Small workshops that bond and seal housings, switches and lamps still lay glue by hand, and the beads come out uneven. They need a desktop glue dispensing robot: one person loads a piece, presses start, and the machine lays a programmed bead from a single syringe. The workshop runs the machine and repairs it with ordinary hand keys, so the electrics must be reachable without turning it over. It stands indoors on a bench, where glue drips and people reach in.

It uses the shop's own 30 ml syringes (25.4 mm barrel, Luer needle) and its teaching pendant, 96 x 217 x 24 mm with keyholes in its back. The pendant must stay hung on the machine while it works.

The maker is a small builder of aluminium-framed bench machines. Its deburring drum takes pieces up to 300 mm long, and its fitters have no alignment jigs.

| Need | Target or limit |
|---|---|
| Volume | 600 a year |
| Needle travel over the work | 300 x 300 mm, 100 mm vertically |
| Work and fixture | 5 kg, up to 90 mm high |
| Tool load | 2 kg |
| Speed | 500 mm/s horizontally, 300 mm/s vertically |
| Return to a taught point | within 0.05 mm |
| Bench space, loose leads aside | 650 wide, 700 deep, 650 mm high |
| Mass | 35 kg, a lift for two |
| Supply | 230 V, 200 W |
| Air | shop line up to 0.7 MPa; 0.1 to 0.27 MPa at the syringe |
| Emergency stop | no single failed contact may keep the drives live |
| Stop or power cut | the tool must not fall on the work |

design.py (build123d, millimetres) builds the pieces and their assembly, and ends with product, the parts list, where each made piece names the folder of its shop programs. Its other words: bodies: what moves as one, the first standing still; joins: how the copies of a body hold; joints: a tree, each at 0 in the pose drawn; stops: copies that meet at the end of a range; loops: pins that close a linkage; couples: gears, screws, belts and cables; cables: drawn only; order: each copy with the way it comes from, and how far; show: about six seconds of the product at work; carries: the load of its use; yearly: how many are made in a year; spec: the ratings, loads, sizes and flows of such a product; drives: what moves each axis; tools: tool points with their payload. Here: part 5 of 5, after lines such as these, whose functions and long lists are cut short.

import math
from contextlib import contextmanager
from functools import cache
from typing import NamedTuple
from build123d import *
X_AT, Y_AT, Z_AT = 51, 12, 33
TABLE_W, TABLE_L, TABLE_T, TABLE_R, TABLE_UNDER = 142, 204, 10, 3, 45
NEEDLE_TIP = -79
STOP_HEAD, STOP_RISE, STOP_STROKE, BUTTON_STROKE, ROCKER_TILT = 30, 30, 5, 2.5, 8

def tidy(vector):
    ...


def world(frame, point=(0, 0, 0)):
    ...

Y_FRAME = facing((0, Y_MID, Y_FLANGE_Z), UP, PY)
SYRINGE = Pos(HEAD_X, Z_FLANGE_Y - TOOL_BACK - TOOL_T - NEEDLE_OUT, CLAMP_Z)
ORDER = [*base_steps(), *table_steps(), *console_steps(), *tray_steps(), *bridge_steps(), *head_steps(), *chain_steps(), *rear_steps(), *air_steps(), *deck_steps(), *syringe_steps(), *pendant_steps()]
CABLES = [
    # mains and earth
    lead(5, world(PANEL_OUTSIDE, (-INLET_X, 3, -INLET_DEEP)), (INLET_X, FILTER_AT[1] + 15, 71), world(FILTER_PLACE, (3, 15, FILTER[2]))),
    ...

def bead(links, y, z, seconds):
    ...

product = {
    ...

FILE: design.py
    "tools": [{"on": "Tool plate-1", "at": tidy(world(SYRINGE, (0, 0, NEEDLE_TIP))), "payload_kg": 2}, {"on": "Table-1", "at": tidy(world(Y_FRAME, (Y_AT, 0, TABLE_UNDER + TABLE_T))), "payload_kg": 5}],
    "carries": [{"on": ["Table-1"], "newtons": 50}],
    # Rails
    #   230 V, 1 A: inlet with its fuse, filter, both poles of the rocker, supply.
    #   Earth: the inlet's lead has a stud to itself on the tray; four more studs lead to supply, console, rear panel and rear plate.
    #     Serrated washers and bare threads carry it on from the rear plate to decks, sides, Y body and front plate.
    #   24 V, 8.3 A: supply to the board (1.5 mm2). It feeds fan, sensors, inputs and the stop relay's coil.
    #   24 V switched, 6 A: a soft-start MOSFET and a force-guided relay in series feed drivers, brake and valve. Each contact of the stop opens one of them.
    #     The relay holds itself, is set only by the reset button, and closes without current; the controller reads its NC contact and the rail.
    #   24 V for Z, 1.6 A: from the switched rail through two diodes; 4400 uF keep the motor holding for 25 ms while the brake closes.
    #   5 V, 1 A and 3.3 V, 0.1 A: regulators on the board, for pendant, step outputs, serial ports and microcontroller.
    # Users
    #   X, Y, Z motors, 2.8 A a phase: a 4.2 A driver each, four cores of 0.5 mm2; X by column and beam, Z on through the chain.
    #   Drivers: X and Y on plug "drives", Z on plug "drive z"; step, direction and enable, and the Z driver's alarm, on the plugs "step".
    #   Z brake, 0.2 A, plug "brake": it is released only while the switched rail is above 21 V and the Z driver is ready, and is switched off against 33 V.
    #   Valve, 0.13 A: a MOSFET and a diode, plug "valve". Fan, 0.1 A: plug "fan".
    #   Home forks: opto-couplers, plugs "home". Buttons: plug "buttons". The stop's two contacts: plug "stop".
    #   Brake, valve and the X and Z forks part from the harness at a lead plug beside them; the motors have their own sockets.
    #   Plugs that fit each other have the same pin-out: stop, brake, pendant and serial are JST PH, each with its own pin count, and the fan has a fan header.
    #   The supply has a 5.08 terminal plug, the X and Y drives a JST VH, and the Z drive a 3.81 terminal plug.
    #   Pendant and front socket: RS-232, plugs "pendant" and "serial". The steppers have no encoders.
    "cables": CABLES,
    "order": ORDER,
    "show": [{"move": {"start button": BUTTON_STROKE}, "seconds": 0.2}, {"move": {"start button": 0}, "seconds": 0.2}, bead(-1, 70, -40, 0.5), bead(-1, 70, -80, 0.4),
             bead(-2, 70, -80, 0.4), bead(-3, 70, -80, 0.4), bead(-3, -85, -80, 1.1), bead(-2, -85, -80, 0.4), bead(-1, -85, -80, 0.4), bead(-1, 70, -80, 1.1), bead(-1, 70, -20, 0.4), bead(0, 0, 0, 0.5)],
    "spec": {"grams": 30000, "volts": 230, "watts": 200},
}
